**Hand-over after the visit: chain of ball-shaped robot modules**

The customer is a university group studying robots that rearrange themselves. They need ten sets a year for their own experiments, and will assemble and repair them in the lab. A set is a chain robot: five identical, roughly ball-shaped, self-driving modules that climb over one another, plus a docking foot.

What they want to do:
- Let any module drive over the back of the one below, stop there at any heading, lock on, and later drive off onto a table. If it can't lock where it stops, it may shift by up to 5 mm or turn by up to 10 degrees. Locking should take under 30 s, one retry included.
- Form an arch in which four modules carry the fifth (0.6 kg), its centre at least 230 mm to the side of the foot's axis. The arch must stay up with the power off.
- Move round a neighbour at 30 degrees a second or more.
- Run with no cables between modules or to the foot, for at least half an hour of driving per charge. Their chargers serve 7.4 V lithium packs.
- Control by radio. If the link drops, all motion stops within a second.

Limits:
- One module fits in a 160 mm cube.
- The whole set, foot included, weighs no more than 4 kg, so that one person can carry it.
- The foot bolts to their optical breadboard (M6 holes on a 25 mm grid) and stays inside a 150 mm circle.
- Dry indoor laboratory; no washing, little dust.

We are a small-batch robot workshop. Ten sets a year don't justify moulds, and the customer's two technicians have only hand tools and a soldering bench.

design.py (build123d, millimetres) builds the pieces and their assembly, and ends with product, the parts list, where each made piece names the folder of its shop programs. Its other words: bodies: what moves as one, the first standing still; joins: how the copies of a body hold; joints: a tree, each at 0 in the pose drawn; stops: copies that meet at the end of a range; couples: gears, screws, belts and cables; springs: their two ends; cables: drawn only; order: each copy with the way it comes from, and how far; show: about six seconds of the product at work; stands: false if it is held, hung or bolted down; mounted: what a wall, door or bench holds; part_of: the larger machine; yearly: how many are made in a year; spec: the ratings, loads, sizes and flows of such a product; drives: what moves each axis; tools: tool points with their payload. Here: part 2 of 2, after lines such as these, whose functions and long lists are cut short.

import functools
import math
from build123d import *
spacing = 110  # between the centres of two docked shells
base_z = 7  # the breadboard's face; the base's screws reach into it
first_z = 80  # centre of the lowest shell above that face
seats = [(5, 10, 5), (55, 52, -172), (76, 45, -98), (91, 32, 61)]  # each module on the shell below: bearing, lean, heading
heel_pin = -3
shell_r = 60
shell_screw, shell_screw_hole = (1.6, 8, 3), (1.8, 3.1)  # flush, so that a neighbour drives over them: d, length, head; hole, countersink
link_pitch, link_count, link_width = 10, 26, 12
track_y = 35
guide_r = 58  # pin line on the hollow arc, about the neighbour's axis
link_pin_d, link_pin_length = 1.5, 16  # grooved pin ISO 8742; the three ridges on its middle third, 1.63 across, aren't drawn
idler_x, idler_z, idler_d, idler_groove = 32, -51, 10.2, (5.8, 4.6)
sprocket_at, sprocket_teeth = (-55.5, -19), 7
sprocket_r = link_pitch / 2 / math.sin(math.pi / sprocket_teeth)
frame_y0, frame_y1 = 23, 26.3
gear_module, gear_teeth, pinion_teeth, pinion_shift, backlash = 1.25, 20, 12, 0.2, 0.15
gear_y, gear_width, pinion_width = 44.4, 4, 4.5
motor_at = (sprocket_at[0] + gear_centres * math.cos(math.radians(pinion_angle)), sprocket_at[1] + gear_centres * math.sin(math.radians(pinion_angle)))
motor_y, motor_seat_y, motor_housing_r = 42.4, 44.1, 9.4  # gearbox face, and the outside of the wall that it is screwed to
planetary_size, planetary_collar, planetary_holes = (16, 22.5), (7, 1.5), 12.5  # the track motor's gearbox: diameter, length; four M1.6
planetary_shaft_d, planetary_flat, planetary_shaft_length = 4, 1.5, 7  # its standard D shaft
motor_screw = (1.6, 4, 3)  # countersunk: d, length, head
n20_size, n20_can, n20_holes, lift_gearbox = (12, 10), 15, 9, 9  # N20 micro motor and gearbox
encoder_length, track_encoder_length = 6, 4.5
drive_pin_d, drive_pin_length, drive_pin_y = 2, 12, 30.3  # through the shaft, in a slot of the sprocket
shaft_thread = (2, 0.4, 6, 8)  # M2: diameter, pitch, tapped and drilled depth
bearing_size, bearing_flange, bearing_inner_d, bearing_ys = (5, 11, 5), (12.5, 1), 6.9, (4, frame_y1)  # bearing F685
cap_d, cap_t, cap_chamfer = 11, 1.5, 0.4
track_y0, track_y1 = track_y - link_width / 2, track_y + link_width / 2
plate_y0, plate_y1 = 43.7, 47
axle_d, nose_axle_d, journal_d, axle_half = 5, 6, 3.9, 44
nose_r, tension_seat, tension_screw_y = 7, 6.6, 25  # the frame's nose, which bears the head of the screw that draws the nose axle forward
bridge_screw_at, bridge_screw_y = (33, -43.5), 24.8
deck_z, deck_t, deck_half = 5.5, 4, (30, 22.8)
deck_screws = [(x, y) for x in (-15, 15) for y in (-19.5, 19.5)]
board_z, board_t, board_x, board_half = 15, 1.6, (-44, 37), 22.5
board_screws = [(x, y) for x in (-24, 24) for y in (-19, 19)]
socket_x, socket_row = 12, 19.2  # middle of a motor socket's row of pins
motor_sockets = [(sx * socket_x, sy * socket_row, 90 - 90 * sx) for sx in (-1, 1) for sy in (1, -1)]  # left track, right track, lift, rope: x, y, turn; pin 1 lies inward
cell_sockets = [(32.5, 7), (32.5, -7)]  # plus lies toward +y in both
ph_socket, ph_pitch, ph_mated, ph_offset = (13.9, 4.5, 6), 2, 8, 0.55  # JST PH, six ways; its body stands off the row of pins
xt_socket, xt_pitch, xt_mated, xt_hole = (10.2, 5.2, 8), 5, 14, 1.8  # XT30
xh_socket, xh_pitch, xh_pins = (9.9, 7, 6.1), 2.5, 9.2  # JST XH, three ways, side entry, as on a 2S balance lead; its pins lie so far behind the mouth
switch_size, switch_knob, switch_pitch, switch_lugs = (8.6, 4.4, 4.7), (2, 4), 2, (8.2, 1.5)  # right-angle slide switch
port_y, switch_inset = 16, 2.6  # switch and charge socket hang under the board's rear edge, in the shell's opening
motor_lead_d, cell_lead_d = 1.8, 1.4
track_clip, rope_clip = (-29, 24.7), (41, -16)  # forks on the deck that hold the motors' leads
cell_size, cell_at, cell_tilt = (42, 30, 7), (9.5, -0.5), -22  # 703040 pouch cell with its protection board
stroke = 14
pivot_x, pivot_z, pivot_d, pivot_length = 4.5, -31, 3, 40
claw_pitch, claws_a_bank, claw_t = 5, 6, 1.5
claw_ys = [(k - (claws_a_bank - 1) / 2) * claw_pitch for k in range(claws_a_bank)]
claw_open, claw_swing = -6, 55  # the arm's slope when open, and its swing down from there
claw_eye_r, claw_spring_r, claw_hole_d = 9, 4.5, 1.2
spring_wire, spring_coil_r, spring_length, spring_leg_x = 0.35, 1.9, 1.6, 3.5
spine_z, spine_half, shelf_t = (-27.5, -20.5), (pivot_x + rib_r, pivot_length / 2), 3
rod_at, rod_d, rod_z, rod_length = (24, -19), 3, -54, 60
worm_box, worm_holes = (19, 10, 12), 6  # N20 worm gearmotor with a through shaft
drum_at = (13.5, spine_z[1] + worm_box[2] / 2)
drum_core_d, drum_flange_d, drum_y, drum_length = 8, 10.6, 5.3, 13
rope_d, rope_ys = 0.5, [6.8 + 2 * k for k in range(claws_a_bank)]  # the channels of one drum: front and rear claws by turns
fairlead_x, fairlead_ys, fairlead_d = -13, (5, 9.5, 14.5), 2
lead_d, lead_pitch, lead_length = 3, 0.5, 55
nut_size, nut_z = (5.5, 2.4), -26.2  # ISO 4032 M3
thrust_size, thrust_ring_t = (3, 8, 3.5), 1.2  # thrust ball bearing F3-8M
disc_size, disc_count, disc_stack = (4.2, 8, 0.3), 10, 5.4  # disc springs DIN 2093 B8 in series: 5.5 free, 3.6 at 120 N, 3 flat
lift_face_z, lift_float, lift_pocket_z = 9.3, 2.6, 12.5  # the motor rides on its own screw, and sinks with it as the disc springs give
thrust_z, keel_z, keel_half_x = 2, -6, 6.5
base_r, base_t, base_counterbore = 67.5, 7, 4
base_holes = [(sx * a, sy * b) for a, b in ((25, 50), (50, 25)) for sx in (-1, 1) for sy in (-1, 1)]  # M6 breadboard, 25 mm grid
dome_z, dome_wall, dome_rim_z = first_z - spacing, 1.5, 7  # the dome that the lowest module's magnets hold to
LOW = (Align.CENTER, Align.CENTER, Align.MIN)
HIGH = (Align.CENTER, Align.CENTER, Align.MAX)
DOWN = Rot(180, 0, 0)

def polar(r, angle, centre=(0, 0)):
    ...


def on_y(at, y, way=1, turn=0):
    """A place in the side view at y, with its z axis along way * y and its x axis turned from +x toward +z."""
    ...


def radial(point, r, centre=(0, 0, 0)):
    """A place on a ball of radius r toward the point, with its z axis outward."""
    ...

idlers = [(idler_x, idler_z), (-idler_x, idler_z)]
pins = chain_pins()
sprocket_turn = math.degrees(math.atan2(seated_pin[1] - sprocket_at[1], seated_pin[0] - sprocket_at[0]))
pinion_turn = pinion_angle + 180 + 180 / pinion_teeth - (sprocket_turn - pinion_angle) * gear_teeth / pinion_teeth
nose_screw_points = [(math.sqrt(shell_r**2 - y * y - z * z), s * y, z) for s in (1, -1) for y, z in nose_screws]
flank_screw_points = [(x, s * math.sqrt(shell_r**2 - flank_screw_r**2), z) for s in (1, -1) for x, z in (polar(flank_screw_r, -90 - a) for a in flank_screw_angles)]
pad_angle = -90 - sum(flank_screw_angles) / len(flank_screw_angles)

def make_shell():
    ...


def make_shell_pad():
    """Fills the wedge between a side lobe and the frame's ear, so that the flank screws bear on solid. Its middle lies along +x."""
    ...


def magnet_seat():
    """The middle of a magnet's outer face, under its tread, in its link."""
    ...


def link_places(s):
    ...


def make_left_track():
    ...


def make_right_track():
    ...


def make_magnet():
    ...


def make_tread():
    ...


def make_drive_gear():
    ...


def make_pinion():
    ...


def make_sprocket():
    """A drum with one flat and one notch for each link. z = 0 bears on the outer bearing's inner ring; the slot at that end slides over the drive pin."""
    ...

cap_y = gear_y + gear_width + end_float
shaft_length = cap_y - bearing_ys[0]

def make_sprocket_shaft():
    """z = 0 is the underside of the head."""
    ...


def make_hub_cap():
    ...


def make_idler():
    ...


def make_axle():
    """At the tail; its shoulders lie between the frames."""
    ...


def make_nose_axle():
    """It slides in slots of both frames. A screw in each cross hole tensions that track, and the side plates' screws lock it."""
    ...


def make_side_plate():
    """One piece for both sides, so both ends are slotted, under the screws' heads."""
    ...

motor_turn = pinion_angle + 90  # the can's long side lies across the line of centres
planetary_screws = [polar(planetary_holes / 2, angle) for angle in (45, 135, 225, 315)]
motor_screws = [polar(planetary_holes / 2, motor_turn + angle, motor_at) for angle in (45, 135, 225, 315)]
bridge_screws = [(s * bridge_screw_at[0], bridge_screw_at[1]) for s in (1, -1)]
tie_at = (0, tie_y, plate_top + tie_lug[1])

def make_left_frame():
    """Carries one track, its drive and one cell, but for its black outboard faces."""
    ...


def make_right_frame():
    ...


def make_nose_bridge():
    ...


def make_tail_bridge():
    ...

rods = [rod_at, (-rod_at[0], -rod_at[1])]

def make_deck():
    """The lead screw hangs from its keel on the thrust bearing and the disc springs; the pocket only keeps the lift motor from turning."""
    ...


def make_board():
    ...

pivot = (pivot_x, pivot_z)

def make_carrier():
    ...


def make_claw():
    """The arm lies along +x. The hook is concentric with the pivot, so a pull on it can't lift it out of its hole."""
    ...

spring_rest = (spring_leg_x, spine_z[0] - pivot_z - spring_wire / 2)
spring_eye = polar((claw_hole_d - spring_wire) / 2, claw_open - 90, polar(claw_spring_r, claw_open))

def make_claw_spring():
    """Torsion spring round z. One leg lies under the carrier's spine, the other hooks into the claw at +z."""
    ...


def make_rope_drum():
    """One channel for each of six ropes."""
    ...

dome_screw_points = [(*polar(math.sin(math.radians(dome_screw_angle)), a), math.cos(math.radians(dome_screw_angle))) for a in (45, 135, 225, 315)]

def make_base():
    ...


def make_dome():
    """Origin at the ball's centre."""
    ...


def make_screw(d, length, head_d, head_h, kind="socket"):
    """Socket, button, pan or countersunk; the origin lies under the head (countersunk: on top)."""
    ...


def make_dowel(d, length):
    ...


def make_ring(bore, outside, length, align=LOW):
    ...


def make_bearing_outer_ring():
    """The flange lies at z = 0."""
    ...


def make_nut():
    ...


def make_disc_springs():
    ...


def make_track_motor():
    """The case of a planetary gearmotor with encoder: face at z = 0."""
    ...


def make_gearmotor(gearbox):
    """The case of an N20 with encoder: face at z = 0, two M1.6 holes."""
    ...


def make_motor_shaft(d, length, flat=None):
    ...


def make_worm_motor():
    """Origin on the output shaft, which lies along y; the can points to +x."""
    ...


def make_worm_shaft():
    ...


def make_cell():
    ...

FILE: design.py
def make_socket(size):
    """A shrouded header, its row along x, with the key's slot in one long wall."""
    with BuildPart() as socket:
        Box(*size, align=LOW)
        with Locations((0, 0, 1.5)):
            Box(size[0] - 1.2, size[1] - 1.2, size[2], align=LOW, mode=Mode.SUBTRACT)
            Box(2, size[1], size[2], align=(Align.CENTER, Align.MIN, Align.MIN), mode=Mode.SUBTRACT)
    return socket.part


def make_plug(size, mated):
    with BuildPart() as plug:
        with Locations((0, 0, 1.5)):
            Box(size[0] - 1.25, size[1] - 1.25, mated - 1.5, align=LOW)
            Box(1.9, size[1] / 2, size[2] - 1.5, align=(Align.CENTER, Align.MIN, Align.MIN))
        with Locations((0, 0, mated)):
            Box(size[0], size[1] - 1.25, 1, align=HIGH)
    return plug.part


def make_charge_socket():
    """Side entry: the mouth lies at y = 0 and faces -y; it stands on z = 0."""
    width, depth, height = xh_socket
    with BuildPart() as socket:
        Box(*xh_socket, align=(Align.CENTER, Align.MIN, Align.MIN))
        with Locations((0, 0, height / 2)):
            Box(width - 1.6, depth - 2, height - 1.8, align=(Align.CENTER, Align.MIN, Align.CENTER), mode=Mode.SUBTRACT)
            with GridLocations(2 * xh_pitch, 0, 2, 1):  # the keys' slots
                Box(1, depth - 3, height, align=(Align.CENTER, Align.MIN, Align.MIN), mode=Mode.SUBTRACT)
            with Locations(*[(k * xh_pitch, 1.5) for k in (-1, 0, 1)]):
                Box(0.64, xh_pins - 1.2, 0.64, align=(Align.CENTER, Align.MIN, Align.CENTER))
        with Locations(*[(k * xh_pitch, xh_pins) for k in (-1, 0, 1)]):
            Box(0.64, 0.64, height / 2, align=LOW)
    return socket.part


def make_switch():
    """Its knob faces -y; it stands on z = 0."""
    with BuildPart() as case:
        Box(*switch_size, align=LOW)
        with Locations((0, 0, switch_size[2] / 2)):
            Box(switch_knob[0] + switch_pitch, switch_size[1], switch_knob[0], align=(Align.CENTER, Align.MAX, Align.CENTER), mode=Mode.SUBTRACT)
    return case.part


def make_switch_knob():
    with BuildPart() as knob:
        with Locations((-switch_pitch / 2, 0, switch_size[2] / 2)):
            Box(switch_knob[0], switch_size[1] / 2 + switch_knob[1], switch_knob[0], align=(Align.CENTER, Align.MAX, Align.CENTER))
    return knob.part


# ---- Where the modules stand, and where each piece sits in a module
seated = [Pos(0, 0, base_z + first_z)]
for bearing, lean, heading in seats:
    seated.append(seated[-1] * Rot(Z=bearing) * Rot(Y=lean) * Rot(Z=heading) * Pos(0, 0, spacing))
heel = (pins[heel_pin][0], 0, pins[heel_pin][1])
slope = lambda k: math.degrees(math.atan2(pins[k + 1][1] - pins[k][1], pins[k + 1][0] - pins[k][0]))
heel_angle = slope(heel_pin) - slope(heel_pin - 1) + 2 * math.degrees(math.asin(link_pitch / 2 / guide_r))
modules = [*seated[:-1], seated[-1] * Pos(heel) * Rot(Y=-heel_angle) * Pos(heel).inverse()]
dome_centre = (0, 0, base_z + dome_z)
SIDES = (1, -1)  # left, right
CLAWS = "abcdefghijkl"
HALF_TURNS = (Location(), Rot(Z=180))


def both_sides(spots, y, turn=0):
    return [on_y(at, s * y, s, turn) for s in SIDES for at in spots]


def both_banks(places):
    return [half * place for half in HALF_TURNS for place in places]


bearing_places = [on_y(sprocket_at, s * y, s * way) for s in SIDES for y, way in zip(bearing_ys, (1, -1))]
board_top = board_z + board_t
magnet_places = [place * magnet_seat() for s in SIDES for place in link_places(s)]
motor_socket_places = [Pos(x, y, board_top) * Rot(Z=turn) * Pos(0, -ph_offset) for x, y, turn in motor_sockets]
facing_tail = Rot(Z=90) * DOWN  # under the board
switch_place = Pos(board_x[0] + switch_inset, port_y, board_z) * facing_tail
places = {
    "Shell": [Location()],
    "Shell pad": [Rot(0, -pad_angle, 0), Rot(0, -pad_angle, 0) * DOWN],
    "Shell screw": [radial(p, shell_r - 0.05) for p in nose_screw_points + flank_screw_points],
    "Left frame": [Location()],
    "Right frame": [Location()],
    "Side plate": list(HALF_TURNS),
    "Nose bridge": [Location()],
    "Tail bridge": [Rot(Z=180)],
    "Bridge screw": both_sides(bridge_screws, bridge_screw_y),
    "Axle": [on_y(idlers[1], 0)],
    "Nose axle": [on_y(idlers[0], 0)],
    "Axle screw": both_sides(idlers, plate_y1),
    "Tension screw": [Pos(idler_x + tension_seat, s * tension_screw_y, idler_z) * Rot(Y=90) for s in SIDES],
    "Tie screw": [half * Pos(tie_at) * Pos(0, 0, -0.05) for half in HALF_TURNS],
    "Idler": both_sides(idlers, track_y0),
    "Left track": [Location()],
    "Right track": [Location()],
    "Magnet": magnet_places,
    "Tread": magnet_places,
    "Link pin": both_sides(pins, track_y - link_pin_length / 2),
    "Sprocket": both_sides([sprocket_at], frame_y1, sprocket_turn),
    "Sprocket shaft": both_sides([sprocket_at], bearing_ys[0], sprocket_turn),
    "Drive pin": [place * Rot(Y=90) * Pos(0, 0, -drive_pin_length / 2) for place in both_sides([sprocket_at], drive_pin_y, sprocket_turn)],
    "Bearing inner ring": bearing_places,
    "Bearing outer ring": bearing_places,
    "Drive gear": both_sides([sprocket_at], gear_y, sprocket_turn),
    "Hub cap": both_sides([sprocket_at], cap_y),
    "Cap screw": both_sides([sprocket_at], cap_y + cap_t),
    "Pinion": both_sides([motor_at], gear_y, pinion_turn),
    "Track motor": both_sides([motor_at], motor_y, motor_turn),
    "Track motor shaft": both_sides([motor_at], motor_y, pinion_turn),
    "Motor screw": both_sides(motor_screws, motor_seat_y - 0.05),
    "Deck": [Location()],
    "Deck screw": [Pos(x, y, deck_z + deck_t) for x, y in deck_screws],
    "Guide rod": [Pos(x, y, rod_z) for x, y in rods],
    "Lift motor": [Pos(0, 0, lift_face_z) * DOWN],
    "Lead screw": [Pos(0, 0, lift_face_z) * DOWN],
    "Disc springs": [Pos(0, 0, thrust_z - disc_stack)],
    "Thrust seat": [Pos(0, 0, thrust_z)],
    "Thrust ring": [Pos(0, 0, thrust_z + thrust_size[2] - thrust_ring_t)],
    "Collar nut": [Pos(0, 0, thrust_z + thrust_size[2]), Pos(0, 0, keel_z - nut_size[1])],
    "Lead nut": [Pos(0, 0, nut_z)],
    "Carrier": [Location()],
    "Claw shaft": both_banks([on_y(pivot, -pivot_length / 2)]),
    "Claw": both_banks([on_y(pivot, y + claw_t / 2, -1, claw_open) for y in claw_ys]),
    "Claw spring": both_banks([on_y(pivot, y + claw_t / 2 + 0.05 + spring_length, -1) for y in claw_ys]),
    "Rope motor": [Pos(drum_at[0], 0, drum_at[1])],
    "Rope motor shaft": [on_y(drum_at, 0)],
    "Rope motor screw": [Pos(drum_at[0] + s * worm_holes / 2, 0, spine_z[1] - shelf_t) * DOWN for s in SIDES],
    "Rope drum": both_sides([drum_at], drum_y),
    "Board": [Pos(0, 0, board_z)],
    "Board screw": [Pos(x, y, board_top) for x, y in board_screws],
    "Motor socket": motor_socket_places,
    "Motor plug": motor_socket_places,
    "Charge socket": [Pos(board_x[0], -port_y, board_z) * facing_tail],
    "Main switch": [switch_place],
    "Switch knob": [switch_place],
    "Cell socket": [Pos(x, y, board_top) * Rot(Z=90) for x, y in cell_sockets],
    "Cell plug": [Pos(x, y, board_top) * Rot(Z=90) for x, y in cell_sockets],
    "Cell": both_sides([cell_at], frame_y1, cell_tilt),
}


def fitted(name, piece):
    """Every copy of a piece, module by module."""
    return [module * place * piece for module in modules for place in places[name]]


if __name__ == "__main__":
    base_screw, dome_screw, insert = make_screw(6, 10, 10.5, 3.3, "button"), make_screw(2, 6, 4.48, 1.24, "countersunk"), make_ring(2, 3, 4, HIGH)
    tapping_screw, axle_screw, nut = make_screw(2.2, 9.5, 4.2, 1.8, "pan"), make_screw(2, 8, 4, 1.6, "pan"), make_nut()
    flush_screw = make_screw(*shell_screw, (shell_screw[2] - shell_screw[0]) / 2, "countersunk")
    assembly = Compound(children=[
        Pos(0, 0, base_z) * make_base(),  # Base-1
        Pos(dome_centre) * make_dome(),  # Dome-1
        *[Pos(x, y, base_z + base_t - base_counterbore) * base_screw for x, y in base_holes],  # Base screw
        *[radial(p, shell_r - dome_wall, dome_centre) * insert for p in dome_screw_points],  # Dome insert
        *[radial(p, shell_r - 0.06, dome_centre) * dome_screw for p in dome_screw_points],  # Dome screw
        *fitted("Shell", make_shell()),  # Shell
        *fitted("Shell pad", make_shell_pad()),  # Shell pad
        *fitted("Shell screw", flush_screw),  # Shell screw
        *fitted("Left frame", make_left_frame()),  # Left frame
        *fitted("Right frame", make_right_frame()),  # Right frame
        *fitted("Side plate", make_side_plate()),  # Side plate
        *fitted("Nose bridge", make_nose_bridge()),  # Nose bridge
        *fitted("Tail bridge", make_tail_bridge()),  # Tail bridge
        *fitted("Bridge screw", tapping_screw),  # Bridge screw
        *fitted("Axle", make_axle()),  # Axle
        *fitted("Nose axle", make_nose_axle()),  # Nose axle
        *fitted("Axle screw", axle_screw),  # Axle screw
        *fitted("Tension screw", axle_screw),  # Tension screw
        *fitted("Tie screw", flush_screw),  # Tie screw
        *fitted("Idler", make_idler()),  # Idler
        *fitted("Left track", make_left_track()),  # Left track
        *fitted("Right track", make_right_track()),  # Right track
        *fitted("Magnet", make_magnet()),  # Magnet
        *fitted("Tread", make_tread()),  # Tread
        *fitted("Link pin", make_dowel(link_pin_d, link_pin_length)),  # Link pin
        *fitted("Sprocket", make_sprocket()),  # Sprocket
        *fitted("Sprocket shaft", make_sprocket_shaft()),  # Sprocket shaft
        *fitted("Drive pin", make_dowel(drive_pin_d, drive_pin_length)),  # Drive pin
        *fitted("Bearing inner ring", make_ring(bearing_size[0], bearing_inner_d, bearing_size[2])),  # Bearing inner ring
        *fitted("Bearing outer ring", make_bearing_outer_ring()),  # Bearing outer ring
        *fitted("Drive gear", make_drive_gear()),  # Drive gear
        *fitted("Hub cap", make_hub_cap()),  # Hub cap
        *fitted("Cap screw", make_screw(2, 5, 4, 1.6, "pan")),  # Cap screw
        *fitted("Pinion", make_pinion()),  # Pinion
        *fitted("Track motor", make_track_motor()),  # Track motor
        *fitted("Track motor shaft", make_motor_shaft(planetary_shaft_d, planetary_shaft_length, planetary_flat)),  # Track motor shaft
        *fitted("Motor screw", make_screw(*motor_screw, (motor_screw[2] - motor_screw[0]) / 2, "countersunk")),  # Motor screw
        *fitted("Deck", make_deck()),  # Deck
        *fitted("Deck screw", tapping_screw),  # Deck screw
        *fitted("Guide rod", make_dowel(rod_d, rod_length)),  # Guide rod
        *fitted("Lift motor", make_gearmotor(lift_gearbox)),  # Lift motor
        *fitted("Lead screw", make_motor_shaft(lead_d, lead_length)),  # Lead screw
        *fitted("Disc springs", make_disc_springs()),  # Disc springs
        *fitted("Thrust seat", make_ring(thrust_size[0] + 0.2, thrust_size[1], thrust_size[2] - thrust_ring_t)),  # Thrust seat
        *fitted("Thrust ring", make_ring(thrust_size[0], thrust_size[1] - 0.2, thrust_ring_t)),  # Thrust ring
        *fitted("Collar nut", nut),  # Collar nut
        *fitted("Lead nut", nut),  # Lead nut
        *fitted("Carrier", make_carrier()),  # Carrier
        *fitted("Claw shaft", make_dowel(pivot_d, pivot_length)),  # Claw shaft
        *fitted("Claw", make_claw()),  # Claw
        *fitted("Claw spring", make_claw_spring()),  # Claw spring
        *fitted("Rope motor", make_worm_motor()),  # Rope motor
        *fitted("Rope motor shaft", make_worm_shaft()),  # Rope motor shaft
        *fitted("Rope motor screw", make_screw(1.6, 5, 3.2, 1.3, "pan")),  # Rope motor screw
        *fitted("Rope drum", make_rope_drum()),  # Rope drum
        *fitted("Board", make_board()),  # Board
        *fitted("Board screw", make_screw(2.2, 6.5, 4.2, 1.8, "pan")),  # Board screw
        *fitted("Motor socket", make_socket(ph_socket)),  # Motor socket
        *fitted("Motor plug", make_plug(ph_socket, ph_mated)),  # Motor plug
        *fitted("Cell socket", make_socket(xt_socket)),  # Cell socket
        *fitted("Cell plug", make_plug(xt_socket, xt_mated)),  # Cell plug
        *fitted("Charge socket", make_charge_socket()),  # Charge socket
        *fitted("Main switch", make_switch()),  # Main switch
        *fitted("Switch knob", make_switch_knob()),  # Switch knob
        *fitted("Cell", make_cell()),  # Cell
    ])


# ---- The product
def copies(m, name, s=None):
    """Names of a piece's copies in module m; with s, those of the left (1) or right (-1) side."""
    count = len(places[name])
    names = [f"{name}-{m * count + k + 1}" for k in range(count)]
    return names if s is None else names[:count // 2] if s > 0 else names[count // 2:]


def one(m, name, s=None):
    return copies(m, name, s)[0]


def spot(m, *point):
    return list((modules[m] * Pos(*point)).position)


def way(m, *direction):
    return list(Vector(spot(m, *direction)) - modules[m].position)


def made(name, material, finish, **more):
    return {name: {"folder": name.lower().replace(" ", "_"), "material": material, "finish": finish, **more}}


def tapped(d, pitch, spots, depth):
    return [{"male": False, "d": d, "pitch": pitch, "from": [x, y, z], "to": [x, y, z + depth]} for x, y, z in spots]


WHITE, BLACK = "white plastic", "black plastic"
track_motor = "16 mm planetary gear motor 7.4 V 576:1, 54 rpm, 0.72 N m at 1 A; gearbox 0.3 N m continuous, 0.9 momentary, ball-borne shaft; with encoder"
lift_motor = "N20 gear motor 6 V 75:1, 410 rpm, 0.06 N m at 0.8 A, with encoder and M3 x 55 lead screw"
rope_motor = "N20 worm gear motor 6 V 236:1, 27 rpm, 0.2 N m stall, 0.6 A, self-locking, with encoder and through shaft"
face_holes = tapped(1.6, 0.35, [(s * n20_holes / 2, 0, 0) for s in SIDES], -3)
axle_ends = [hole for s in SIDES for hole in tapped(*shaft_thread[:2], [(0, 0, s * axle_half)], -s * shaft_thread[2])]
tension_holes = [{**axle_ends[0], "from": [nose_axle_d / 2, 0, s * tension_screw_y], "to": [-nose_axle_d / 2, 0, s * tension_screw_y]} for s in SIDES]
pieces = {
    **made("Base", "PA12", WHITE), **made("Dome", "steel DC01", "white paint"),
    **made("Shell", "steel DC01", "#9b9792 paint", inside="black paint"), **made("Shell pad", "PA12", BLACK),
    **made("Left frame", "PA12", BLACK), **made("Right frame", "PA12", BLACK), **made("Side plate", "PA12", WHITE),
    **made("Nose bridge", "PA12", WHITE), **made("Tail bridge", "PA12", WHITE), **made("Deck", "PA12", BLACK),
    **made("Left track", "PA12", WHITE), **made("Right track", "PA12", WHITE), **made("Sprocket", "PA12", BLACK),
    **made("Drive gear", "aluminium 7075-T6", "black anodised aluminium"), **made("Pinion", "steel C45", "blackened steel"),
    **made("Idler", "acetal (POM)", BLACK), **made("Hub cap", "acetal (POM)", WHITE),
    **made("Axle", "aluminium 7075-T6", "aluminium", threads=axle_ends), **made("Nose axle", "aluminium 7075-T6", "aluminium", threads=axle_ends + tension_holes),
    **made("Sprocket shaft", "alloy steel 42CrMo4", "blackened steel", threads=tapped(*shaft_thread[:2], [(0, 0, shaft_length)], -shaft_thread[2])),
    **made("Carrier", "PA12", WHITE), **made("Rope drum", "PA12", BLACK),
    **made("Claw", "spring steel", "blackened steel"), **made("Claw spring", "stainless spring steel 301", "stainless steel", flexible=True),
    **made("Board", "FR4", "green"), **made("Tread", "rubber", "black rubber"),
    "Magnet": {"bought": "NdFeB block magnet N52 9 x 7 x 4, epoxy coated", "material": "steel", "finish": "#45474a paint", "grams": 1.9},
    "Link pin": {"bought": f"centre-grooved pin ISO 8742, {link_pin_d} x {link_pin_length}", "material": "stainless steel 303", "finish": "stainless steel"},
    "Drive pin": {"bought": f"ISO2338 {drive_pin_d}x{drive_pin_length}"},
    "Disc springs": {"bought": f"disc springs DIN 2093 B8, 8 x 4.2 x 0.3, {disc_count} in series", "material": "spring steel", "finish": "blackened steel", "grams": 0.9},
    "Claw shaft": {"bought": f"ISO2338 {pivot_d}x{pivot_length}"},
    "Guide rod": {"bought": f"hardened and ground linear shaft {rod_d} h6 x {rod_length}", "material": "bearing steel 100Cr6", "finish": "steel", "grams": 3.3},
    **{f"Thrust {part}": {"bought": "thrust ball bearing F3-8M, 3 x 8 x 3.5", "material": "steel", "finish": "steel", "grams": grams} for part, grams in (("seat", 0.5), ("ring", 0.3))},
    **{f"Bearing {ring} ring": {"bought": "flanged ball bearing F685ZZ, 5 x 11 x 5", "material": "steel", "finish": "steel", "grams": grams} for ring, grams in (("inner", 0.7), ("outer", 1.5))},
    "Track motor": {"bought": track_motor, "finish": "steel", "grams": 28, "threads": tapped(1.6, 0.35, [(x, y, 0) for x, y in planetary_screws], -3.5)},
    "Track motor shaft": {"bought": track_motor, "finish": "steel", "grams": 1},
    "Lift motor": {"bought": lift_motor, "finish": "brass", "grams": 11, "threads": face_holes},
    "Lead screw": {"bought": lift_motor, "finish": "steel", "grams": 2.6, "threads": [{"male": True, "d": lead_d, "pitch": lead_pitch, "from": [0, 0, 1], "to": [0, 0, lead_length]}]},
    "Rope motor": {"bought": rope_motor, "finish": "brass", "grams": 16, "threads": tapped(1.6, 0.35, [(s * worm_holes / 2, 0, -worm_box[2] / 2) for s in SIDES], 3)},
    "Rope motor shaft": {"bought": rope_motor, "finish": "steel", "grams": 1.5},
    "Cell": {"bought": "LiPo cell 703040, 3.7 V 800 mAh, 5 A, 42 long with its protection circuit, which reads its own thermistor; two leads and a keyed plug", "finish": "#14294d plastic", "grams": 17},
    **{f"Motor {part}": {"bought": "JST PH connector, 6 ways, 2 A: header and keyed plug", "material": "PA6", "finish": WHITE, "grams": 0.3} for part in ("socket", "plug")},
    **{f"Cell {part}": {"bought": "XT30 connector, 2 ways, 15 A: header and keyed plug", "material": "PA6", "finish": "yellow plastic", "grams": 0.8} for part in ("socket", "plug")},
    "Charge socket": {"bought": "JST XH header S3B-XH-A, 3 ways, 3 A, side entry", "material": "PA6", "finish": WHITE, "grams": 0.4},
    **{name: {"bought": "right-angle slide switch OS102011MA1Q, 12 V 0.1 A", "finish": finish, "grams": grams} for name, finish, grams in (("Main switch", "steel", 0.5), ("Switch knob", BLACK, 0.1))},
    "Lead nut": {"bought": "ISO4032 M3", "finish": "brass"}, "Dome insert": {"bought": "INSERT M2x4"},
    "Collar nut": {"bought": "ISO4032 M3"},
    # The machine screws of the modules are set with threadlocker, which isn't listed as a join
    "Axle screw": {"bought": "ISO7045 M2x8", "finish": "blackened steel"}, "Cap screw": {"bought": "ISO7045 M2x5", "finish": "blackened steel"},
    "Tension screw": {"bought": "ISO7045 M2x8", "finish": "blackened steel"}, "Rope motor screw": {"bought": "ISO7045 M1.6x5"},
    "Motor screw": {"bought": f"countersunk screw ISO 7046, M{motor_screw[0]} x {motor_screw[1]}", "material": "steel", "finish": "blackened steel",
                    "threads": [{"male": True, "d": motor_screw[0], "pitch": 0.35, "from": [0, 0, -1], "to": [0, 0, -motor_screw[1]]}]},
    **{name: {"bought": f"countersunk thread-forming screw for plastics, {shell_screw[0]} x {shell_screw[1]}", "material": "steel", "finish": "blackened steel",
              "threads": [{"male": True, "d": shell_screw[0], "pitch": -0.67, "from": [0, 0, -1], "to": [0, 0, -shell_screw[1]]}]} for name in ("Shell screw", "Tie screw")},
    "Bridge screw": {"bought": "TAPPING 2.2x9.5"}, "Deck screw": {"bought": "TAPPING 2.2x9.5"}, "Board screw": {"bought": "TAPPING 2.2x6.5"},
    "Dome screw": {"bought": "ISO10642 M2x6"}, "Base screw": {"bought": "ISO7380 M6x10", "finish": "blackened steel", "hosted": True},
}

numbered = lambda name, count: [f"{name}-{k + 1}" for k in range(count)]
bodies = {"base": ["Base-1", "Dome-1", *numbered("Base screw", 8), *numbered("Dome insert", 4), *numbered("Dome screw", 4)]}
joins = [[name, "Base-1", "press"] for name in numbered("Dome insert", 4)]  # melted in with a hot tip, not pressed cold
joints, couples, drives, springs, stops, cables = [], [], [], [], [], []
order = [{"put": ["Base-1"]}]


def put(names, direction=None, travel=30):
    return {"put": names, "from": list(direction), "travel": travel} if direction else {"put": names}


def along_own_axis(m, name, travel, s=None):
    """Steps that bring each copy in along its own z axis; parallel ones go together."""
    steps = {}
    for copy, place in zip(copies(m, name), places[name]):
        if copy in copies(m, name, s):
            direction = (modules[m] * place).z_axis.direction
            steps.setdefault(tuple(round(v, 3) for v in direction), put([], direction, travel))["put"].append(copy)
    return list(steps.values())


def assembly_steps(m):
    n, up, down, ahead = m + 1, way(m, 0, 0, 1), way(m, 0, 0, -1), way(m, 1, 0, 0)
    of = functools.partial(copies, m)
    steps = []
    for s, hand in zip(SIDES, ("Left", "Right")):
        out, inward = way(m, 0, s, 0), way(m, 0, -s, 0)
        bearings = list(zip(of("Bearing inner ring", s), of("Bearing outer ring", s)))
        steps += [{"group": f"{hand} track {n}", "steps": [
                      put(of(f"{hand} track")), put(of("Sprocket", s), inward),
                      *[{"put": [idler], "path": [way(m, x, 0, z), way(m, 0, 20 * s, 0)]} for idler, (x, z) in zip(of("Idler", s), (polar(30, 152), polar(18, 60)))],
                      put(of("Link pin", s), out, 20), *along_own_axis(m, "Magnet", 6, s), put(of("Tread", s), inward, 15)]},
                  {"group": f"{hand} drive {n}", "steps": [
                      put(of(f"{hand} frame")), put(list(bearings[0]), inward), put(list(bearings[1]), out),
                      put(of("Track motor", s) + of("Track motor shaft", s), inward, 45), put(of("Motor screw", s), out),
                      put(of("Sprocket shaft", s), inward, 55), *along_own_axis(m, "Drive pin", 15, s), put(of("Cell", s), out)]}]
    for k, name in enumerate(("Nose bridge", "Tail bridge")):
        steps.append({"group": f"{name} {n}", "steps": [put(of(name)), put(of(("Nose axle", "Axle")[k]), way(m, 0, 1, 0), 75), put([of("Guide rod")[k]], up, 65)]})
    claws = [f"Claw {n}{letter}" for letter in CLAWS]
    for k, (name, claw, spring) in enumerate(zip(claws, of("Claw"), of("Claw spring"))):  # each spring is hooked into its claw first
        steps.append({"group": name, "steps": [put([claw]), put([spring], way(m, 0, SIDES[k // claws_a_bank], 0), 5)]})
    steps += [{"group": f"Gripper {n}", "steps": [
                  put(of("Carrier")), put(of("Lead nut"), way(m, -1, 0, 0), 25), put(of("Rope motor") + of("Rope motor shaft"), up), put(of("Rope motor screw"), down),
                  *along_own_axis(m, "Rope drum", 25), *[put([f"@{name}"], down, 15) for name in claws], *along_own_axis(m, "Claw shaft", 45)]},
              {"group": f"Lift motor {n}", "steps": [put(of("Lift motor") + of("Lead screw")), put(of("Collar nut")[:1], down, 60), put(of("Thrust ring") + of("Thrust seat"), down, 60)]},
              {"group": f"Deck {n}", "steps": [put(of("Deck")), put(of("Disc springs"), up, 20), put([f"@Lift motor {n}"], up, 65), put(of("Collar nut")[1:], down, 50)]},
              {"group": f"Board {n}", "steps": [
                  put(of("Board")), put(of("Charge socket"), down, 12), put(of("Main switch") + of("Switch knob"), down, 12),
                  *[put([socket, plug], up, 12) for kind in ("Motor", "Cell") for socket, plug in zip(of(f"{kind} socket"), of(f"{kind} plug"))]]},
              {"group": f"Shell {n}", "steps": [put(of("Shell")), *[put(of("Shell pad", s), way(m, 0, -s, 0), 20) for s in SIDES]]},
              {"group": f"Module {n}", "steps": [
                  put([f"@Deck {n}"]), {**put([f"@Gripper {n}"], down, 26), "lead": lead_pitch, "at": spot(m, 0, 0, 0)},  # it is spun onto the lead screw before the rods are in
                  put([f"@Nose bridge {n}"], down, 70), put([f"@Tail bridge {n}"], down, 70),
                  *[put(names, way(m, 0, s, 0), 45) for s, hand in zip(SIDES, ("Left", "Right")) for names in (
                      [f"@{hand} drive {n}"], of("Bridge screw", s), [f"@{hand} track {n}"],
                      *[of(name, s) for name in ("Pinion", "Drive gear", "Hub cap", "Cap screw", "Side plate")])],
                  put(of("Tension screw"), ahead, 15), *along_own_axis(m, "Axle screw", 15), put(of("Tie screw"), up, 10),
                  put(of("Deck screw"), up), put([f"@Board {n}"], up, 35), put(of("Board screw"), up),
                  put([f"@Shell {n}"], way(m, math.sqrt(3) / 2, 0, 0.5), 130), *along_own_axis(m, "Shell screw", 12)]},
              put([f"@Module {n}"], up, 60)]
    return steps


order += [put([name], p, 10) for name, p in zip(numbered("Dome insert", 4), dome_screw_points)] + [put(["Dome-1"], (0, 0, 1))]
order += [put([name], p, 10) for name, p in zip(numbered("Dome screw", 4), dome_screw_points)] + [put(numbered("Base screw", 8), (0, 0, 1))]
for m in range(len(modules)):
    order += assembly_steps(m)

# A module rides on the shell below as on a ball. Both tracks together give travel, their difference gives steering.
# It has no pin or socket, can leave the ball, and reaches a place to its side by steering first
# Ten to twelve magnets touch at a time, each with 13 N through tread, paint and the pierced wall; "holds_by" names one for all
# On ten of them it peels off at 1.7 N m fore and aft, and at 3.3 N m sideways or about its own axis; only the gripper holds more.
# For each module: which of the ball's two tilts is nearest to its travel, which way of it is ahead, and how far it goes before it meets another's chassis.
# The lowest one only turns on the spot, as the base's dome is no wider than its tracks
rides = [("tilt", 1, {"tilt": [-2, 2], "lean": [-2, 2]}),
         ("lean", -1, {"tilt": [-75, 70], "lean": [-60, 50]}),
         ("lean", -1, {"tilt": [-40, 45], "lean": [-100, 25]}),
         ("lean", 1, {"tilt": [-35, 65], "lean": [-30, 95]}),
         ("tilt", -1, {"tilt": [-25, 80], "lean": [-60, 45]})]
track_ratio = guide_r / sprocket_r
sprocket_rated, sprocket_peak, sprocket_speed = 0.4, 1.15, 190  # N m at 0.4 A and at the drivers' limit, and degrees a second, after the spur stage
# The rides' drives are rated by motor and gearing, of which an unlocked joint can use only what its magnets hold
track_efficiency = 0.8
drum_turn, rope_leaves = 105, {1: -12, -1: -85}  # where the ropes of the front and the rear claws run off the drum


def add_joint(name, kind, on, at, axis, moved, **more):
    """A joint and the body of the same name that it moves."""
    bodies[name] = moved
    joints.append({"name": name, "type": kind, "on": on, "moves": name, "at": at, "axis": axis, **more})

def add_track(m, s, hand):
    n, chassis, across = m + 1, f"module {m + 1}", way(m, 0, 1, 0)
    of = functools.partial(copies, m, s=s)
    sprocket, pinion, chain, frame = f"{hand} sprocket {n}", f"{hand} pinion {n}", one(m, f"{hand.title()} track"), one(m, f"{hand.title()} frame")
    add_joint(sprocket, "hinge", chassis, spot(m, sprocket_at[0], s * frame_y0, sprocket_at[1]), across,
              [c for name in ("Sprocket", "Sprocket shaft", "Drive pin", "Bearing inner ring", "Drive gear", "Hub cap", "Cap screw") for c in of(name)])
    add_joint(pinion, "hinge", chassis, spot(m, motor_at[0], s * motor_y, motor_at[1]), across, of("Pinion") + of("Track motor shaft"))
    couples.append({"follows": sprocket, "drive": f"ride {n}.{rides[m][0]}", "ratio": rides[m][1] * track_ratio, "between": [*of("Sprocket"), under(m)], "belt": chain})
    couples.append({"follows": pinion, "drive": sprocket, "ratio": -gear_teeth / pinion_teeth, "between": of("Pinion") + of("Drive gear")})
    for idler, (x, z), end in zip(of("Idler"), idlers, ("nose", "tail")):
        add_joint(f"{hand} {end} idler {n}", "hinge", chassis, spot(m, x, s * track_y, z), across, [idler])
        couples.append({"follows": f"{hand} {end} idler {n}", "drive": sprocket, "between": [idler, *of("Sprocket")], "belt": chain})
    joins.extend([magnet, chain, "glue"] for magnet in of("Magnet"))
    joins.extend([skin, magnet, "glue"] for skin, magnet in zip(of("Tread"), of("Magnet")))
    joins.append([*of("Drive pin"), *of("Sprocket shaft"), "press"])
    joins.extend([pin, chain, "press"] for pin in of("Link pin") if pin not in heel_pins)
    joins.extend([ring, frame, "press"] for ring in of("Bearing outer ring"))
    joins.extend([[*of("Pinion"), *of("Track motor shaft"), "glue"], [*of("Shell pad"), one(m, "Shell"), "glue"]])  # the flat carries the pinion's torque
    joins.append([*of("Cell"), frame, "glue"])  # on stretch-release tape, so that it can be changed


def add_gripper(m):
    """The lead screw lowers the carrier and the drum pays out the ropes, so that the springs lay all twelve claws on the shell below.
    As the carrier rises, they drag 10 mm toward each other. The first to meet a hole drops in and hooks under its rim; the tracks then
    creep toward it, 1.5 mm as a rule and 6 at most, until a claw of the other bank has hooked too. At one seat in five a bank finds no
    hole, and the module tries again 3 mm or 8 degrees further on. The screw then draws the module down with 120 N through the disc
    springs, which keep 95 N when the nylon has crept. Without power the arch's lowest joints then hold 4.1 N m (3.7 after creep), and
    4.4 before the springs are flat and the claws take the rest. To let go the screw eases off 3 mm, and the ropes lift the claws out."""
    n, chassis, of = m + 1, f"module {m + 1}", functools.partial(copies, m)
    lift, screw, drum = f"lift {n}", f"lead screw {n}", f"drum {n}"
    add_joint(lift, "slide", chassis, spot(m, *rod_at, spine_z[1]), way(m, 0, 0, -1),
              [c for name in ("Carrier", "Lead nut", "Claw shaft", "Claw spring", "Rope motor", "Rope motor screw") for c in of(name)], range=[0, stroke])
    add_joint(screw, "hinge", chassis, spot(m, 0, 0, lift_face_z), way(m, 0, 0, 1), of("Lead screw") + of("Collar nut") + of("Thrust ring"))
    add_joint(drum, "hinge", lift, spot(m, drum_at[0], 0, drum_at[1]), way(m, 0, 1, 0), of("Rope motor shaft") + of("Rope drum"), range=[0, drum_turn])
    couples.append({"follows": screw, "drive": lift, "ratio": 360 / lead_pitch, "between": of("Lead screw") + of("Lead nut")})
    stops.extend({"joint": lift, "at": at, "between": of("Carrier") + of(name)} for at, name in ((0, "Deck"), (stroke, "Nose bridge")))
    # Neither has a brake: the lead screw and the worm lock themselves
    drives.append({"joint": lift, "by": of("Lift motor") + of("Lead screw"), "rated": 40, "peak": 150, "speed": 3.4, "brake": True})
    drives.append({"joint": drum, "by": of("Rope motor") + of("Rope motor shaft"), "rated": 0.05, "peak": 0.2, "speed": 150, "brake": True})
    joins.extend([shaft, *of("Carrier"), "press"] for shaft in of("Claw shaft"))
    joins.extend([half, *of("Rope motor shaft"), "glue"] for half in of("Rope drum"))
    joins.extend([nut, *of("Lead screw"), "glue"] for nut in of("Collar nut"))  # threadlocker
    joins.extend([rod, *of(name), "press"] for rod, name in zip(of("Guide rod"), ("Nose bridge", "Tail bridge")))
    for letter, (bank, y), claw, spring in zip(CLAWS, [(bank, y) for bank in SIDES for y in claw_ys], of("Claw"), of("Claw spring")):
        name, in_bank = f"claw {n}{letter}", lambda at, aside=0: spot(m, bank * (pivot_x + at[0]), bank * (y + aside), pivot_z + at[1])
        add_joint(name, "hinge", lift, in_bank((0, 0)), way(m, 0, bank, 0), [claw], range=[0, claw_swing])
        # A claw follows its rope only until it lies on the shell or in a hole; then the rope hangs slack
        couples.append({"follows": name, "drive": drum, "ratio": claw_swing / drum_turn, "cable": True})
        springs.append({"copy": spring, "from": [lift, in_bank(spring_rest, claw_t / 2 + spring_length)], "to": [name, in_bank(spring_eye)]})
        outward, row, eye = math.copysign(1, y), int(abs(y) // claw_pitch), polar(claw_eye_r, claw_open)
        s = bank * outward
        rope = [[name, in_bank(eye), way(m, 0, s, 0)], [name, in_bank((eye[0], eye[1] + 1), outward * (claw_t / 2 + 0.7)), way(m, 0, 0, 1)]]
        if bank < 0:
            rope += [[lift, spot(m, fairlead_x + x, s * fairlead_ys[row], spine_z[1] + z), way(m, *heading)] for x, z, heading in ((0, -shelf_t, (0, 0, 1)), (2, 0.5, (1, 0, 0)))]
        for body, angle in ((lift, rope_leaves[bank]), (drum, rope_leaves[bank] + drum_turn)):
            (x, z), (dx, dz) = polar((drum_core_d + rope_d) / 2, angle, drum_at), polar(1, angle + 90)
            rope.append([body, spot(m, x, s * rope_ys[2 * row + (bank < 0)], z), way(m, dx, 0, dz)])
        cables.append({"d": rope_d, "finish": "white braided cord", "through": rope})


# The electrics of one module; no cable leaves it.
#   VBAT 7.4 V, 3.6 A at most: two 800 mAh cells in series (J5, J6; XT30, 22 AWG red and black leads), 4 A fuse F1, main switch SW1 with its MOSFET Q1.
#     It feeds both DRV8848 drivers, whose sense resistors chop each track motor at 1 A (0.72 N m, under its gearbox's limit) and the lift motor at 0.8 A.
#     The rope motor stalls at 0.6 A; the PWM of lift and rope is capped at 6 V. The drivers' fault line goes to the ESP32.
#   +3V3, 0.35 A: AP63203 step-down from VBAT, for the ESP32, the inertial sensor, the lamp and the four encoders.
#   Left track motor: U3 bridge B, J1.  Right track motor: U4 bridge A, J2.  Lift motor: U3 bridge A, J3.  Rope motor: U4 bridge B, J4.
#     Each has a black 26 AWG pair for the winding (pins 1, 2) and a yellow four-core lead (+3V3, ground, A, B) to two ESP32 inputs, in one keyed plug.
#   Stop: a radio command or half a second of silence shorts all windings, and SW1 cuts all. Lead screw and worm lock themselves, and even
#     without power the track gearboxes' drag (about 3.5 N m at the joint) is twice what an unlocked joint may carry.
#   The carrier homes against its stops, and the lift motor's encoder tells a hooked claw from a miss, and the disc springs' travel.
#   SW1 and the balance charger's socket J7 face out of the shell's tail opening; F2 fuses the middle tap.
def add_wiring(m):
    chassis, carrier = f"module {m + 1}", f"lift {m + 1}"
    UP, INTO_PLUG = (0, 0, 1), (0, 0, -1)

    def lead(d, colour, *points):
        cables.append({"d": d, "finish": f"{colour} rubber", "through": [[body, spot(m, *p), *[way(m, *v) for v in heading]] for body, p, *heading in points]})

    plug_z, edge = board_top + ph_mated, n20_size[0] / 2
    encoder = n20_can + encoder_length / 2
    lift_encoder_z = lift_face_z + lift_gearbox + encoder
    for k, colour, pins_x in zip(SIDES, ("black", "yellow"), (socket_x - 2 * ph_pitch, socket_x + ph_pitch)):
        for s, (x, y, _) in zip(SIDES, motor_sockets):
            (ex, ez), (dx, dz) = polar(edge, motor_turn, motor_at), polar(1, motor_turn)
            lead(motor_lead_d, colour, (chassis, (ex, s * (motor_y - planetary_size[1] - n20_can - track_encoder_length / 2 + k), ez), (dx, 0, dz)), (chassis, (-33.5, s * (12 + k), -15)),
                 *[(chassis, (track_clip[0] - k, s * track_clip[1], z), UP) for z in (deck_z - 3, board_top)],
                 (chassis, (x - 8 + k, y + s * 2.5, plug_z + 8 + k), (1, -s * 0.4, 0)), (chassis, (-pins_x, y, plug_z), INTO_PLUG))
        x, y, _ = motor_sockets[2]
        lead(motor_lead_d, colour, (chassis, (edge, k, lift_encoder_z), (1, 0, 0)), (chassis, (x + 2 - 1.5 * k, 9 + k, lift_encoder_z), (0, 1, 0)), (chassis, (pins_x, y, plug_z), INTO_PLUG))
        x, y, _ = motor_sockets[3]
        loop_x = rope_clip[0] + k  # the service loop, which opens as the carrier goes down
        lead(motor_lead_d, colour, (carrier, (loop_x, 4, drum_at[1] + edge - 1), (0, 1, 0)), (carrier, (loop_x, 12, drum_at[1] + edge + 4), UP), (chassis, (loop_x, -6, deck_z - 6), (0, -1, 0)),
             *[(chassis, (loop_x, rope_clip[1], z), UP) for z in (deck_z - 0.5, board_top)],
             (chassis, (x + 13, y + 1, plug_z + 9 + k), (-1, 0, 0)), (chassis, (pins_x, y, plug_z), INTO_PLUG))
    for k, colour in zip(SIDES, ("red", "black")):
        for s, (x, y) in zip(SIDES, cell_sockets):
            (ex, ez), (dx, dz) = polar(2 * k, cell_tilt + 90, polar(cell_size[0] / 2, cell_tilt, cell_at)), polar(1, cell_tilt)
            lead(cell_lead_d, colour, (chassis, (ex, s * (frame_y1 + 5), ez), (dx, 0, dz)), (chassis, (40 - k, s * 25, ez), (0, -s, 0.6)), (chassis, (x + 11, y + s * (3 + k), board_top + 7), UP),
                 (chassis, (x, y + k * xt_pitch / 2, board_top + xt_mated), INTO_PLUG))
    joins.extend([socket, one(m, "Board"), "solder"] for name in ("Motor socket", "Cell socket", "Charge socket", "Main switch") for socket in copies(m, name))


under = lambda m: one(m - 1, "Shell") if m else "Dome-1"
top = len(modules) - 1
heel_pins = [copies(top, "Link pin", s)[heel_pin] for s in SIDES]
for m, (travel, _, reach) in enumerate(rides):
    n, ride = m + 1, f"ride {m + 1}"
    joint = {"name": ride, "type": "ball", "on": f"module {m}" if m else "base", "moves": f"module {n}", "at": list((seated[m] * Pos(0, 0, -spacing)).position),
             "axis": list(seated[m].z_axis.direction), "range": {**reach, "turn": [-180, 180]}, "holds_by": [one(m, "Magnet"), under(m)]}
    joints.append(joint)
    if m == top:
        bodies["heel"] = heel_pins
        joint.update(moves="heel", after={"peel": heel_angle}, holds_by=[copies(m, "Magnet")[heel_pin - 1], under(m)])
        joints.append({"name": "peel", "type": "hinge", "on": "heel", "moves": f"module {n}", "at": spot(m, *heel), "axis": way(m, 0, 1, 0), "range": [0, heel_angle], "holds_by": "load"})
        stops.append({"joint": "peel", "at": heel_angle, "between": [one(m, "Tread"), under(m)]})
    for s, hand, (own, other) in zip(SIDES, ("left", "right"), ((travel, "turn"), ("turn", travel))):
        add_track(m, s, hand)
        arm = track_ratio if own == travel else track_y / sprocket_r  # both motors share each of the two motions
        drives.append({"joint": f"{ride}.{own}", "with": f"{ride}.{other}", "by": [one(m, "Track motor", s), one(m, "Track motor shaft", s)],
                       "rated": round(2 * track_efficiency * sprocket_rated * arm, 1), "peak": round(2 * track_efficiency * sprocket_peak * arm, 1), "speed": round(sprocket_speed / arm)})
    add_gripper(m)
    add_wiring(m)
    moving = {c for names in bodies.values() for c in names}
    bodies[f"module {n}"] = [c for name in places for c in copies(m, name) if c not in moving]

claws_touch, claws_drag, lift_drag = 10, 33, 9  # drum angle at which the claws reach the shell below; drum and lift in mid-drag


def grippers(numbers, lift, drum):
    return {"move": {name: to for n in numbers for name, to in ((f"lift {n}", lift), (f"drum {n}", drum))}, "seconds": 0.12}


lock = lambda *numbers: [grippers(numbers, stroke, claws_touch), grippers(numbers, lift_drag, claws_drag)]
unlock = lambda *numbers: [grippers(numbers, 0, 0)]
drive = lambda seconds, to: [{"move": {f"ride {axis}": angle for axis, angle in to.items()}, "seconds": seconds}]
product = {
    "name": "SnailBot chain of five modules", "yearly": 10,
    "pieces": pieces, "bodies": bodies, "joins": joins, "joints": joints, "stops": stops, "couples": couples, "springs": springs, "cables": cables, "drives": drives, "order": order,
    "tools": [{"on": one(top - 1, "Shell"), "at": spot(top, 0, 0, 0), "payload_kg": 0.6}],
    "stands": False, "mounted": ["Base-1", *numbered("Base screw", 8)], "part_of": "optical breadboard",
    "spec": {"grams": 3250, "volts": 7.4},  # the mass is an estimate: five modules of 600 g, and the base
    # A joint is unlocked only while it carries less than half of what peels its magnets off. So the fifth module first drives up the
    # fourth one's back, and the arch rears from the top down and is laid out from the foot up.
    "show": [{"light": True, "seconds": 0.1}, *lock(1, 2, 3, 4),
             {"move": {"peel": heel_angle}, "seconds": 0.3},
             *drive(0.4, {"5.tilt": 60}),
             *unlock(4), *drive(0.5, {"4.lean": 60}),
             *unlock(3), *drive(0.5, {"3.lean": -40, "4.lean": 40, "5.tilt": 30}),
             *unlock(2), *drive(0.4, {"2.lean": 5, "2.turn": 20, "3.turn": -30, "4.turn": 30, "5.turn": 90}),
             *unlock(1), *drive(0.8, {"1.turn": 180}), *lock(1),
             *drive(0.4, {"2.lean": 0, "2.turn": 0, "3.turn": 0, "4.turn": 0, "5.turn": 0}), *lock(2),
             *drive(0.5, {"3.lean": 0, "4.lean": 60, "5.tilt": 60}), *lock(3),
             *drive(0.5, {"4.lean": 0}), *lock(4), *drive(0.4, {"5.tilt": 0}),
             {"move": {"peel": 0}, "seconds": 0.3}],
}
